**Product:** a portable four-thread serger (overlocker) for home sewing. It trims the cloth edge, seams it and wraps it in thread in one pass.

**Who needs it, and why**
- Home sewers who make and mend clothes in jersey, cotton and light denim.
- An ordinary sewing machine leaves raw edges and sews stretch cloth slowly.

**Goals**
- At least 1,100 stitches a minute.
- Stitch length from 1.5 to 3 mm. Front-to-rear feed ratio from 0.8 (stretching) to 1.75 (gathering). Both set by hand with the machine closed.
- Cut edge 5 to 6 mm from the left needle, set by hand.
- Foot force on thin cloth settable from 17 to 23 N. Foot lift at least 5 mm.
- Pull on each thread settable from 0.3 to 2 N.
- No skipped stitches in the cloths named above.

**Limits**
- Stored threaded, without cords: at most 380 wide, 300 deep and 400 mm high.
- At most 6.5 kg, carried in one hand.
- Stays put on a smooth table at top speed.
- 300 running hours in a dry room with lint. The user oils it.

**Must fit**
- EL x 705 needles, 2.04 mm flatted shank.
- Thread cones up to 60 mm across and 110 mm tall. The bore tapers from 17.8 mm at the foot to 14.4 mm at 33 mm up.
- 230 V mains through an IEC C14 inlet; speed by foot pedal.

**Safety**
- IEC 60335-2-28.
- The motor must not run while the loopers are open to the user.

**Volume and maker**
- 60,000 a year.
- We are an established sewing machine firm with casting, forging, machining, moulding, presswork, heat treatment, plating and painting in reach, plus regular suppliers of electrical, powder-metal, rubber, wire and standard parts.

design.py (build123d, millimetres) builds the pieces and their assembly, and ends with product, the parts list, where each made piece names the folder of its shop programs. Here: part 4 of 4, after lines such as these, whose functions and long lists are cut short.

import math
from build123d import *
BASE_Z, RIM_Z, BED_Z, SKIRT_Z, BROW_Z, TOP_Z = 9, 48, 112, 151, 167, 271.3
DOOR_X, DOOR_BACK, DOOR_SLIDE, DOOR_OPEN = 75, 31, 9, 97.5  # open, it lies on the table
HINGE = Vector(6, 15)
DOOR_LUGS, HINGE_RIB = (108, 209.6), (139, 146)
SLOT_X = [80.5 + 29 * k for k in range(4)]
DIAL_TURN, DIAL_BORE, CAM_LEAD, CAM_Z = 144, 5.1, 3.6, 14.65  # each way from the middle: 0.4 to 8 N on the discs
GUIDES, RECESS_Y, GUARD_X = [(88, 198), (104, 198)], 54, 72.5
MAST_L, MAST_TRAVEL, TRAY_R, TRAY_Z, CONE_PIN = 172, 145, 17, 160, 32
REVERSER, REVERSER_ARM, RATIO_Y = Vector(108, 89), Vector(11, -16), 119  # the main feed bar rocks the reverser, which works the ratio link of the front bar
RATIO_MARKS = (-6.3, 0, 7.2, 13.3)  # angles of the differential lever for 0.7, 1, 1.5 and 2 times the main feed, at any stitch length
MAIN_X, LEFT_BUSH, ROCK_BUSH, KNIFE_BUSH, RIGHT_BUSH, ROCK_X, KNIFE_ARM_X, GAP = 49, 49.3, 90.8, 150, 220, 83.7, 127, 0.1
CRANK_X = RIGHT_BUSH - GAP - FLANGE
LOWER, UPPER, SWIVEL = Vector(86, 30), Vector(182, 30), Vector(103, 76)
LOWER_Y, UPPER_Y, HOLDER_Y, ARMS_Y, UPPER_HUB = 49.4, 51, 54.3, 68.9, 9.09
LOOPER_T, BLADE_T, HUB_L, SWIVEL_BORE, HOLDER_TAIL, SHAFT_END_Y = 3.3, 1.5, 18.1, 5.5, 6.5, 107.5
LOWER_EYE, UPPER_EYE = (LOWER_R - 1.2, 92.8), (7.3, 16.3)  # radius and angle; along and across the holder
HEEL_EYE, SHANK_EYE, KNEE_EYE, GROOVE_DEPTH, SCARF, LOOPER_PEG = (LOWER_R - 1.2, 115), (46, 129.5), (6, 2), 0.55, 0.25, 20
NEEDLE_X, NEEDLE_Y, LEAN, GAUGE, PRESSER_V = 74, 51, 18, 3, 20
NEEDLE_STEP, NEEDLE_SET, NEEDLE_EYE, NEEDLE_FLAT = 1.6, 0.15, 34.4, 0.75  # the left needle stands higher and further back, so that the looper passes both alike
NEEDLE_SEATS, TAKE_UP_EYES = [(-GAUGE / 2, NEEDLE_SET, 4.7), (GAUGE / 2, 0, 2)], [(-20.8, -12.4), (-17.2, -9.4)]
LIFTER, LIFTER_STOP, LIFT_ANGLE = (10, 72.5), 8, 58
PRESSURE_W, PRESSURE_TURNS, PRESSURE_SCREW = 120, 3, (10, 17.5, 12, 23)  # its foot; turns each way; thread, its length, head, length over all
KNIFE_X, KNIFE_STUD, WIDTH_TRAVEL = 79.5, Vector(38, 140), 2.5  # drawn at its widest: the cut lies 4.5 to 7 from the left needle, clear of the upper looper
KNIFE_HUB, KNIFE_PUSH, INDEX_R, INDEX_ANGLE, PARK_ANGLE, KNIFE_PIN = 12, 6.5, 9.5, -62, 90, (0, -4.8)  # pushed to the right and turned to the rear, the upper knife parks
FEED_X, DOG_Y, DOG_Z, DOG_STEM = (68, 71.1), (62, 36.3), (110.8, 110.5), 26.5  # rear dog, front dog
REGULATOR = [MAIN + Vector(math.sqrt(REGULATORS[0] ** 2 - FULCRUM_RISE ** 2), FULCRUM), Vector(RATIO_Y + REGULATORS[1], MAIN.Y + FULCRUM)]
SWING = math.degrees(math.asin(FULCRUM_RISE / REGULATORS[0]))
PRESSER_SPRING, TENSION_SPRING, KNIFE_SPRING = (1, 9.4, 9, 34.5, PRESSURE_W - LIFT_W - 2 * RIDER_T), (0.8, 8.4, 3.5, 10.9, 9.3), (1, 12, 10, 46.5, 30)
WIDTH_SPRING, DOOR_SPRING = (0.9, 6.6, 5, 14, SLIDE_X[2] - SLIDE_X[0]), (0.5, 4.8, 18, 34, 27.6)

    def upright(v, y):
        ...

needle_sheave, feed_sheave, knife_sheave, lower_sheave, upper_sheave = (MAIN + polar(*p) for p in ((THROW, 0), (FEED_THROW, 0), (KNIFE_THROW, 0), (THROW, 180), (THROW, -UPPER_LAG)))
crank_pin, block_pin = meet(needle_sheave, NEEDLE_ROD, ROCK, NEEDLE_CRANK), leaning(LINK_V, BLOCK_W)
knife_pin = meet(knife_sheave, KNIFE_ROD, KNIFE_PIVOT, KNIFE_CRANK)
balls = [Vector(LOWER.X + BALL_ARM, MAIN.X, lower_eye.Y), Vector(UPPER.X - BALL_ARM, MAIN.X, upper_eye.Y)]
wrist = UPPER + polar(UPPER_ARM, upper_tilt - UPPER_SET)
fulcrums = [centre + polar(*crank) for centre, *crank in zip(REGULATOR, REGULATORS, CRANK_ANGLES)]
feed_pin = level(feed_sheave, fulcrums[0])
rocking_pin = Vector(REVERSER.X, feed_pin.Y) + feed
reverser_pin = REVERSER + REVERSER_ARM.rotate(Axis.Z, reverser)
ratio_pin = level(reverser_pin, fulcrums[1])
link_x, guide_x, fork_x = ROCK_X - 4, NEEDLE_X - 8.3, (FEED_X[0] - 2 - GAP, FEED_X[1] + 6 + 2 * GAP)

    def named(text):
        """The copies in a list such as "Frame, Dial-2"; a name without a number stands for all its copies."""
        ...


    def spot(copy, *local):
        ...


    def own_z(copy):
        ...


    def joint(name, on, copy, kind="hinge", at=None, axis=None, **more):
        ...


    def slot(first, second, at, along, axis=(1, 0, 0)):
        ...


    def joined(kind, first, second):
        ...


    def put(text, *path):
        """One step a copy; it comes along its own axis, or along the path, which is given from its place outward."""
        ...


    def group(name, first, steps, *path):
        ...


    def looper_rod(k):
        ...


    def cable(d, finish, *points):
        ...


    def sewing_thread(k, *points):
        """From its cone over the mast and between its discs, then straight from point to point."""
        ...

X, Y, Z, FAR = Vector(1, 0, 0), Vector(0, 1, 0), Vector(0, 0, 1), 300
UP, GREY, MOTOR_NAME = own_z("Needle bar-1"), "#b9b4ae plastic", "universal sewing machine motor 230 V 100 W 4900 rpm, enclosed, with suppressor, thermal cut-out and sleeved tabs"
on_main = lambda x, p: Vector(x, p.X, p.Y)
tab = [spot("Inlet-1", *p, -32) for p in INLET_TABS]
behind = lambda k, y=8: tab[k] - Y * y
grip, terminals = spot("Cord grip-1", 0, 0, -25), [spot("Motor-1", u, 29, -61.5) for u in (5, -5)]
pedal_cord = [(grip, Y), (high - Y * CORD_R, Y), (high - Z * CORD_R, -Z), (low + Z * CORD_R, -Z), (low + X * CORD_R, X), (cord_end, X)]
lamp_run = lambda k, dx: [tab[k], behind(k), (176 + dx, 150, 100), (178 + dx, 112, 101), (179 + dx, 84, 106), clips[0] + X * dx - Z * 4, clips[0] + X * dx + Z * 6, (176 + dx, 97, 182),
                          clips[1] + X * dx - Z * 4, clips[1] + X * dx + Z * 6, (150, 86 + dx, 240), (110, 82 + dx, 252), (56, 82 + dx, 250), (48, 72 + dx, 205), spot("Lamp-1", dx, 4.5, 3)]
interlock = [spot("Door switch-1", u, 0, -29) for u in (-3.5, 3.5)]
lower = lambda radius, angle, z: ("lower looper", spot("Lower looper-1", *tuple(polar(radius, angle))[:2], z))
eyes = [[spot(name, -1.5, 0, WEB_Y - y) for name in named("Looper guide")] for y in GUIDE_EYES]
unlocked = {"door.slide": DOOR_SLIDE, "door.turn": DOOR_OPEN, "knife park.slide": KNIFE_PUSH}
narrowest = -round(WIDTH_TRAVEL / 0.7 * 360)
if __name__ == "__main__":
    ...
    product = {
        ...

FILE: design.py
        "bodies": {name: named(text) for name, text in {
            "frame": "Frame", "motor": "Motor rotor, Motor pulley, Motor pulley screw",
            "main shaft": "Main shaft, Eccentric, Feed eccentric, Knife eccentric, Collar, Eccentric screw, Collar screw, Balance weight, Balance screw, Large pulley, Large pulley screw, Handwheel, Handwheel screw",
            "needle rod": "Needle rod", "needle shaft": "Needle shaft, Needle crank, Needle lever, Link pin-1, Pivot screw-1, Flat screw-1, Flat screw-2", "needle link": "Needle link",
            "needle bar": "Needle bar, Needle block, Link pin-2, Lever screw-1, Take-up, Short screw-3, Needle clamp, Clamp guide, Long screw-1, Needle, Needle screw",
            "presser bar": "Presser bar, Presser block, Lever screw-2, Foot holder, Long screw-2, Thumb screw", "foot": "Presser foot, Foot pin", "lifter": "Lifter", "foot lift": "Lifting slide", "pressure": "Pressure screw",
            "knife rod": "Knife rod", "knife": "Knife arm, Knife shaft, Pivot screw-2, Flat screw-4, Looper collar-2, Looper collar-3, Arm screw-2, Arm screw-3",
            "knife park": "Knife stud, Knife pin, Upper knife, Knife screw, Knife knob, Index pin, Long screw-3", "width": "Width screw, Width nut", "lower knife": "Knife slide, Lower knife, Lower knife screw",
            "lower rod": "Looper rod-1, Bearing ring-1", "lower looper": "Looper shaft-1, Looper hub-1, Flat screw-6, Ball pin-1, Lower looper arm, Flat screw-5, Looper collar-1, Arm screw-1, Lower looper, Looper screw",
            "upper rod": "Looper rod-2, Bearing ring-2", "upper arm": "Looper shaft-2, Looper hub-2, Flat screw-7, Ball pin-2, Upper looper arm, Flat screw-3, Looper take-up, Short screw-4, Short screw-5",
            "lower ball": "Bearing ball-1", "upper ball": "Bearing ball-2", "swivel": "Guide swivel, Swivel wave washer, Swivel shim, Swivel clip-2",
            "upper looper": "Looper holder, Swivel, Swivel clip-1, Arm screw-4, Upper looper, Flush screw-3",
            "main feed": "Main feed bar, Feed pin, Ratio pin-1, Feed dog, Short screw-1", "front feed": "Differential feed bar, Ratio pin-2, Differential dog, Short screw-2",
            "main fork": "Feed fork", "reverser": "Reverser, Fulcrum pin-3", "ratio link": "Ratio link",
            "stitch length": "Length shaft, Length crank, Fulcrum pin-1, Lever screw-3, Small collar-1, Small collar-2, Small collar screw-1, Small collar screw-2, Length lever, Feed lever screw-1",
            "differential": "Differential shaft, Differential crank, Fulcrum pin-2, Lever screw-4, Small collar-3, Small collar-4, Small collar screw-3, Small collar screw-4, Differential lever, Feed lever screw-2",
            "length clamp": "Clamp screw-1", "differential clamp": "Clamp screw-2", "door switch": "Door plunger",
            **{f"dial {k}": f"Dial-{k}" for k in (1, 2, 3, 4)}, "door": "Door", "mast": "Mast, Mast hub, Crossbar, Thread eye", "switch": "Mains switch", "pedal": "Pedal"}.items()},
        "joins": [
            *joined("press", "Main bush, Rock bush, Looper bush, Swivel bush, Bar bush, Guide pin, Lifter stop, Reverser pin, Hinge rod", "Frame"),
            *joined("press", "Link pin, Feed pin, Ratio pin, Fulcrum pin", "Needle lever, Needle block, Main feed bar, Main feed bar, Differential feed bar, Length crank, Differential crank, Reverser"),
            *joined("press", "Foot pin, Knife pin, Index pin, Ball pin, Bearing ring, Cam pin", "Presser foot, Knife stud, Knife knob, Looper hub, Looper rod, Tension stud"), *joined("press", "Slide pin", "Plate bracket"),
            *joined("stake", "Tension stud", "Tension bracket"), *joined("press", "Mast hub", "Mast"), *joined("glue", "Thread guide", "Front cover"),
            *joined("press", "Clamp insert", "Belt cover"),  # melted in
            *joined("snap", "Inlet, Cord grip", "Rear cover"), *joined("snap", "Door switch", "Frame"), *joined("snap", "Head cover", "Front cover"),
            *joined("snap", "Cloth plate", "Base"),  # it pulls off to the left; the arm under it is not free as far as the needles
            *joined("weld", "Thread eye", "Crossbar"), *joined("overmould", "Mast hub", "Crossbar"), *joined("rests", "Cone core", "Stand")],
        "joints": [
            joint("motor", "frame", "Motor rotor-1", after={"stitch length": 0, "differential": 0}), joint("main shaft", "frame", "Main shaft-1"),  # both levers stay clamped while it runs
            joint("needle rod", "main shaft", "Needle rod-1"), joint("needle shaft", "frame", "Needle shaft-1"), joint("needle link", "needle shaft", "Link pin-1"), joint("needle bar", "frame", "Needle bar-1", "slide"),
            joint("knife rod", "main shaft", "Knife rod-1"), joint("knife", "frame", "Knife shaft-1"),
            joint("knife park", "knife", "Knife stud-1", "turn-slide", range={"slide": [0, KNIFE_PUSH], "turn": [0, PARK_ANGLE]}, after=unlocked),
            joint("width", "frame", "Width screw-1", "screw", pitch=0.7, range=[narrowest, 0], after=unlocked, holds_by=["Width screw-1", "Knife slide-1"]),
            joint("lower knife", "frame", "Slide pin-1", "slide", range=[-WIDTH_TRAVEL, 0]),
            joint("lower rod", "main shaft", "Looper rod-1"), joint("lower looper", "frame", "Looper bush-1"), joint("upper rod", "main shaft", "Looper rod-2"), joint("upper arm", "frame", "Looper bush-2"),
            joint("lower ball", "lower looper", "Bearing ball-1", "slide"), joint("upper ball", "upper arm", "Bearing ball-2", "slide"),
            joint("swivel", "frame", "Guide swivel-1"), joint("upper looper", "swivel", "Looper holder-1", "slide", upright(SWIVEL, HOLDER_Y)),
            joint("main feed", "frame", None, "turn-slide", on_main(FEED_X[0], REGULATOR[0]), Y, about=X), joint("main fork", "main feed", "Feed fork-1"),
            joint("front feed", "frame", None, "turn-slide", on_main(FEED_X[1], REGULATOR[0]), Y, about=X), joint("ratio link", "front feed", "Ratio link-1"), joint("reverser", "frame", "Reverser-1"),
            joint("length clamp", "frame", "Clamp screw-1", "screw", pitch=0.7, range=[0, 3240], comes_out=True), joint("differential clamp", "frame", "Clamp screw-2", "screw", pitch=0.7, range=[0, 3240], comes_out=True),
            joint("stitch length", "frame", "Length shaft-1", range=[-SWING, SWING], after={"length clamp": 180}, holds_by=["Wave washer-1", "Length lever-1"]),
            joint("differential", "frame", "Differential shaft-1", range=[RATIO_MARKS[0], RATIO_MARKS[-1]], after={"differential clamp": 180, "stitch length": 0, "motor": 0}, holds_by=["Wave washer-2", "Differential lever-1"]),
            joint("lifter", "frame", "Lifter-1", range=[0, LIFT_ANGLE], holds_by=["Lifter-1", "Lifting slide-1"]),
            joint("foot lift", "frame", "Lifting slide-1", "slide", range=[0, 6]), joint("presser bar", "foot lift", "Presser block-1", "slide", range=[0, 6]),  # the bar runs in the frame's bushes and rests on the slide only when lifted
            joint("foot", "presser bar", "Foot pin-1", range=[-18, 3], after={"lifter": LIFT_ANGLE}, holds_by="load"),
            joint("pressure", "frame", "Pressure screw-1", "screw", pitch=1, range=[-360 * PRESSURE_TURNS, 360 * PRESSURE_TURNS], holds_by=["Presser spring-1", "Pressure screw-1"]),
            *[joint(f"dial {k}", "frame", f"Dial-{k}", "screw", pitch=CAM_LEAD, range=[-DIAL_TURN, DIAL_TURN], holds_by=[f"Detent-{k}", f"Dial-{k}"]) for k in (1, 2, 3, 4)],
            joint("door", "frame", None, "turn-slide", on_main(DOOR_LUGS[0], HINGE), X, range={"slide": [0, DOOR_SLIDE], "turn": [0, DOOR_OPEN]}, after={"door.slide": DOOR_SLIDE}),
            joint("door switch", "frame", "Door plunger-1", "slide", range=[-3, 5]),
            joint("mast", "frame", "Mast-1", "slide", range=[0, MAST_TRAVEL], holds_by=["Mast-1", "Mast tube-1"]),
            joint("switch", "frame", None, at=spot("Mains switch-1"), axis=spot("Inlet-1", 0, 1, 0) - spot("Inlet-1"), range=[0, 18]),
            joint("pedal", "frame", None, at=spot("Pedal-1", 0, 9, 19), axis=X, range=[-9, 0])],
        "stops": [{"joint": name, "at": at, "between": named(pair)} for name, ends, pair in (
            ("lifter", (0, LIFT_ANGLE), "Lifter, Lifter stop"), ("door.slide", (0,), "Door, Hinge rod"), ("door.slide", (DOOR_SLIDE,), "Door, Frame"),
            ("stitch length", (-SWING, SWING), "Length lever, Clamp screw-1"), ("differential", (RATIO_MARKS[0], RATIO_MARKS[-1]), "Differential lever, Clamp screw-2"),
            ("knife park.slide", (0,), "Upper knife, Lower knife"), ("knife park.slide", (KNIFE_PUSH,), "Knife stud, Knife arm"), ("width", (0,), "Width nut, Plate bracket"), ("lower knife", (-WIDTH_TRAVEL,), "Knife slide, Plate bracket"),
            *[(f"dial {k}", (-DIAL_TURN, DIAL_TURN), f"Dial-{k}, Cam pin-{k}") for k in (1, 2, 3, 4)]) for at in ends],
        "loops": [
            {"between": ["needle rod", "needle shaft"], "at": on_main(CRANK_X - 3, crank_pin), "axis": X}, {"between": ["needle link", "needle bar"], "at": on_main(link_x + 2, block_pin), "axis": X},
            {"between": ["knife rod", "knife"], "at": on_main(KNIFE_ARM_X - 3, knife_pin), "axis": X}, {"between": ["upper looper", "upper arm"], "at": upright(wrist, 64), "axis": Y},
            *[{"between": [f"{name} rod", f"{name} ball"], "type": "ball", "at": at} for name, at in zip(("lower", "upper"), balls)],
            *[slot(name, "main shaft", on_main(x + 1.5, feed_sheave), Y) for name, x in zip(("main feed", "front feed"), FEED_X)],
            *[slot(name, other, on_main(x + 1, at), on_main(0, top - at).normalized()) for name, other, x, at, top in (
                ("main fork", "main shaft", fork_x[0], feed_sheave, feed_pin), ("main fork", "stitch length", fork_x[0], fulcrums[0], feed_pin), ("reverser", "main feed", FEED_X[1] + 3.5, rocking_pin, REVERSER),
                ("ratio link", "reverser", fork_x[1], reverser_pin, ratio_pin), ("ratio link", "differential", fork_x[1], fulcrums[1], ratio_pin))]],
        "couples": [{"follows": "main shaft", "drive": "motor", "between": ["Large pulley-1", "Motor pulley-1"], "belt": "Belt-1"}],
        "followers": [{"joint": "foot lift", "between": ["Lifting slide-1", "Lifter-1"], "toward": -1}, {"joint": "presser bar", "between": ["Presser foot-1", "Feed dog-1", "Differential dog-1", "Needle plate-1"], "toward": -1},
                      {"joint": "lower knife", "between": ["Knife slide-1", "Width screw-1"], "toward": 1}, {"joint": "door switch", "between": ["Door plunger-1", "Door-1"], "toward": 1}],
        "springs": [{"copy": copy, "from": [first, spot(copy)], "to": [second, spot(copy, 0, 0, sizes[4])]} for copy, first, second, sizes in (
            ("Presser spring-1", "presser bar", "pressure", PRESSER_SPRING), ("Knife spring-1", "knife park", "knife", KNIFE_SPRING), ("Width spring-1", "frame", "lower knife", WIDTH_SPRING), ("Door spring-1", "door", "frame", DOOR_SPRING),
            *[(f"Tension spring-{k}", "frame", f"dial {k}", TENSION_SPRING) for k in (1, 2, 3, 4)])],
        "cables": [
            cable(2, "brown plastic", tab[0], behind(0), behind(3), tab[3]), cable(2, "blue plastic", tab[1], behind(1), behind(4), tab[4]),  # inlet and fuse to the switch
            cable(2, "green plastic", tab[2], behind(2, 14), (186, 150, 96), (190, 100, 100), (193, 82, 100), spot("Earth tag-1", 17, 0, 1.65)),
            cable(2, "brown plastic", tab[5], behind(5, 5), (182, 150, 102), (184, 112, 110), interlock[0] + Y * 8, interlock[0]),  # door switch and pedal lie in series with the motor
            cable(2, "brown plastic", interlock[1], interlock[1] + Y * 8, (194, 112, 110), (192, 150, 100), grip - Y * 18, grip), cable(2, "black plastic", grip, grip - Y * 14, (178, 156, 72), terminals[0] - Y * 10, terminals[0]),
            {"d": 5, "finish": "black rubber", "through": [["frame", *point] for point in pedal_cord]},
            cable(2, "blue plastic", terminals[1], terminals[1] - Y * 12, (160, 150, 72), behind(6), tab[6]), cable(1.6, "brown plastic", *lamp_run(5, -1)), cable(1.6, "blue plastic", *lamp_run(6, 1)),
            *[run for k in (0, 1) for run in sewing_thread(k, (GUIDES[k][0], 41, GUIDES[k][1] - 4), ("needle bar", spot("Take-up-1", *TAKE_UP_EYES[k], 0.5)), (NEEDLE_X + NEEDLE_SEATS[k][0], RECESS_Y - 0.3, BROW_Z - 3),
                                                          ("needle bar", spot(f"Needle-{k + 1}", 0, -3.5, -8.6)), ("needle bar", spot(f"Needle-{k + 1}", 0, -0.3, -NEEDLE_EYE)))],
            *sewing_thread(2, (SLOT_X[2], 24, BROW_Z), eyes[0][0], ("upper arm", spot("Looper take-up-1", 36, 0, 1)), eyes[0][1],
                           *[("upper looper", spot("Upper looper-1", *p, z)) for p, z in ((KNEE_EYE, 0.2), (KNEE_EYE, -BLADE_T - 0.2), (UPPER_EYE, -BLADE_T - 0.2), (UPPER_EYE, 0))]),
            *sewing_thread(3, (SLOT_X[3], 24, BROW_Z), eyes[1][0], ("upper arm", spot("Looper take-up-1", 30, 0, 1)), *eyes[1][1:], lower(*SHANK_EYE, 0.2), lower(*SHANK_EYE, -LOOPER_T - 0.2),
                           lower(*HEEL_EYE, -LOOPER_T - 0.2), *[lower(HEEL_EYE[0], angle, -0.3) for angle in (HEEL_EYE[1], 108, 100, LOWER_EYE[1])], lower(*LOWER_EYE, -BLADE_T))],
        "order": [
            {"put": ["Frame-1"]}, *put("Main bush, Rock bush, Looper bush, Swivel bush, Bar bush-2, Lifter stop, Cable clip, Clip screw"), *put("Bar bush-1, Bar bush-3", -UP * 14, -X * FAR),
            *put("Guide swivel, Swivel wave washer, Swivel shim"), *put("Swivel clip-2", Z * 20, Y * FAR),
            *group("feed", "Feed eccentric", [
                *group("ratio", "Differential crank", put("Fulcrum pin-2, Lever screw-4") + put("Ratio link", -X * FAR) + group("reverser", "Reverser", put("Fulcrum pin-3"), -X * FAR)
                       + group("front bar", "Differential feed bar", put("Ratio pin-2"), -X * FAR), -X * FAR),
                *group("main bar", "Main feed bar", put("Feed pin, Ratio pin-1"), -X * FAR), *put("Feed fork", -X * FAR),
                *group("length crank", "Length crank", put("Fulcrum pin-1, Lever screw-3"), -X * FAR)], Y * FAR),
            *put("Reverser pin", X * 20, Y * FAR),
            *group("lower drive", "Eccentric-2", looper_rod(1) + put("Knife eccentric, Knife rod"), Y * FAR),
            *group("upper drive", "Eccentric-3", looper_rod(2), Y * FAR), *group("needle drive", "Eccentric-1", put("Needle rod", -X * FAR), Y * FAR),
            *[step for k in (1, 2, 3) for step in group(f"collar {k}", f"Collar-{k}", put(f"Collar screw-{k}"), Y * FAR)], *put("Balance weight", Y * FAR), *put("Main shaft, Eccentric screw, Balance screw"),

            *put("Small collar-3, Small collar-1", Y * FAR), *put("Length shaft, Differential shaft, Small collar-2, Small collar-4"), *put("Small collar screw", Z * 8, Y * FAR),
            *[step for k in (1, 2) for step in group(f"hub {k}", f"Looper hub-{k}", put(f"Ball pin-{k}, Flat screw-{k + 5}"), -own_z(f"Ball pin-{k}") * 13, Y * FAR)],
            *put("Needle guard", Z * 20, -X * FAR), *put("Needle guard screw"), *put("Feed dog, Differential dog", -X * FAR), *put("Short screw-1, Short screw-2"),
            *group("plate bracket", "Plate bracket", put("Slide pin, Width spring, Knife slide, Width screw, Width nut") + put("Lower knife", X * FAR) + put("Lower knife screw"), -Y * FAR), *put("Bracket screw"),
            *put("Looper guide, Guide screw"), *group("lower looper", "Lower looper arm", put("Lower looper, Looper screw"), -X * FAR),
            *group("looper collar", "Looper collar-1", put("Arm screw-1"), -X * FAR), *put("Looper shaft"), *put("Flat screw-5", own_z("Flat screw-5") * 12, -Y * FAR),
            *group("upper arm", "Upper looper arm", put("Flat screw-3, Looper take-up, Short screw-4, Short screw-5"), -Y * FAR), *put("Swivel"), *put("Swivel clip-1", -Z * 12, -Y * FAR),
            *put("Looper holder", -own_z("Looper holder-1") * FAR), *put("Arm screw-4, Upper looper, Flush screw-3"),
            *group("needle lever", "Needle lever", put("Flat screw-2") + put("Link pin-1, Needle link", -X * FAR) + group("needle block", "Needle block", put("Link pin-2, Lever screw-1") + put("Take-up", -X * FAR) + put("Short screw-3"), -X * FAR), -X * FAR),
            *put("Needle crank", Y * FAR), *put("Needle shaft, Flat screw-1"), *put("Pivot screw-1", -X * 20, Z * FAR), *put("Guide pin"),
            *put("Lifting slide", UP * 22, -X * FAR), *group("presser block", "Presser block", put("Lever screw-2"), UP * 16, -X * FAR), *put("Presser spring", -X * FAR), *put("Presser bar, Pressure screw"), *put("Lifter", -X * FAR), *put("Pivot screw-3"),
            *put("Needle plate", Z * 4, -X * FAR), *put("Flush screw-1, Flush screw-2"),
            *group("knife arm", "Knife arm", put("Flat screw-4"), -Y * FAR), *[step for k in (2, 3) for step in group(f"knife collar {k}", f"Looper collar-{k}", put(f"Arm screw-{k}"), Y * FAR)],
            *put("Knife shaft, Pivot screw-2"),
            *group("foot", "Presser foot", put("Foot pin") + put("Foot holder", (Z - Y) * 6, Z * FAR) + put("Thumb screw"), Z * 0.5, -X * FAR), *put("Long screw-2"),
            *group("needles", "Needle clamp", put("Needle", -UP * FAR) + put("Needle screw") + put("Clamp guide", -X * FAR), UP * 18, -X * FAR), *put("Needle bar, Long screw-1"),
            *[step for k in (1, 2, 3, 4) for step in group(f"tension {k}", f"Tension bracket-{k}", put(f"Tension stud-{k}, Tension disc-{k}, Tension disc-{k + 4}, Tension spring-{k}, Dial-{k}, Detent-{k}", X * FAR) + put(f"Cam pin-{k}"), -Y * FAR)],
            *put("Tension screw"), *put("Lamp", -X * FAR), *put("Lamp screw, Earth tag, Earth washer, Earth screw"), {"put": named("Door switch, Door plunger"), "path": [-Y * FAR]},
            *group("motor", "Motor, Motor rotor", put("Motor plate, Lock washer-1, Lock washer-2, Motor screw, Motor pulley, Motor pulley screw"), Y * FAR), *put("Lock washer-3, Lock washer-4, Motor plate screw"), *put("Large pulley, Large pulley screw"), {"put": ["Belt-1"], "in_place": "wound"},  # slipped on while the motor plate is slack
            *group("front cover", "Front cover", put("Thread guide, Take-up guard", -Y * FAR) + put("Guard screw"), -Y * FAR), *put("Front screw"),
            *group("knife stud", "Knife stud", put("Knife pin", -X * FAR) + put("Knife spring"), -X * FAR),
            {"put": ["Upper knife-1"], "path": [Z * 14, -Y * FAR], "aside": {name: X * 2 for name in named("Knife stud, Knife pin")}}, *put("Knife screw"),
            *group("knife knob", "Knife knob", put("Index pin"), X * 12, -Y * FAR), *put("Long screw-3"),
            *put("Door spring", -Z * FAR), *put("Door", X * 4.5, -Y * FAR), *put("Hinge rod", -X * FAR),
            *put("Bed cover", -X * FAR), *put("Cover screw-1, Cover screw-2"),
            *group("rear cover", "Rear cover", [{"put": named("Inlet, Mains switch"), "path": [Y * FAR]}, *put("Cord grip")], Y * FAR), *put("Cover screw-5, Rear screw"), *put("Head cover", -X * FAR), *put("End screw-3"),
            *group("base", "Base", put("Foot", -Z * FAR) + put("Foot screw"), -Z * FAR), *put("Base screw"),
            *group("belt cover", "Belt cover", put("Clamp insert"), X * FAR), *put("Cover screw-3, Cover screw-4"), *group("length lever", "Length lever", put("Feed lever screw-1"), X * FAR),
            *group("differential lever", "Differential lever", put("Feed lever screw-2"), X * FAR), *put("Wave washer, Clamp screw, Handwheel, Handwheel screw"),
            *group("stand", "Stand", [{"put": named("Mast tube, Mast"), "path": [Z * FAR]}, *put("Mast screw"), *group("crossbar", "Crossbar", put("Thread eye, Mast hub"), Z * FAR)], Y * FAR), *put("Stand screw"),
            *group("cloth plate", "Cloth plate", put("Cloth plate end", -X * FAR) + put("End screw-1, End screw-2"), -X * FAR),
            *[{"put": [f"Cone core-{k}", f"Cone-{k}"], "path": [Z * (CONE_PIN + 1), Y * FAR]} for k in (1, 2, 3, 4)], {"put": named("Pedal base, Pedal"), "path": [Y * FAR]}],
        "show": [{"move": {"lifter": LIFT_ANGLE, "mast": MAST_TRAVEL, "length clamp": 180, "differential clamp": 180}, "seconds": 0.7}, {"move": {"stitch length": 4, "differential": 7, "motor": 0}, "seconds": 0.4},
                 {"move": {"lifter": 0, "length clamp": 0, "differential clamp": 0, "switch": 18}, "seconds": 0.6}, {"move": {"pedal": -9}, "light": True, "seconds": 0.2},
                 {"move": {"motor": 4050, "stitch length": 4, "differential": 7}, "seconds": 2.4, "steady": True}, {"move": {"pedal": 0, "door.slide": DOOR_SLIDE}, "seconds": 0.3}, {"move": {"door.turn": DOOR_OPEN}, "seconds": 0.6},
                 {"move": {"motor": 5400, "stitch length": 4, "differential": 7}, "seconds": 2, "steady": True}],
        "spec": {"volts": 230, "watts": 100, "grams": 5450, "size": [335, None, 348]}}
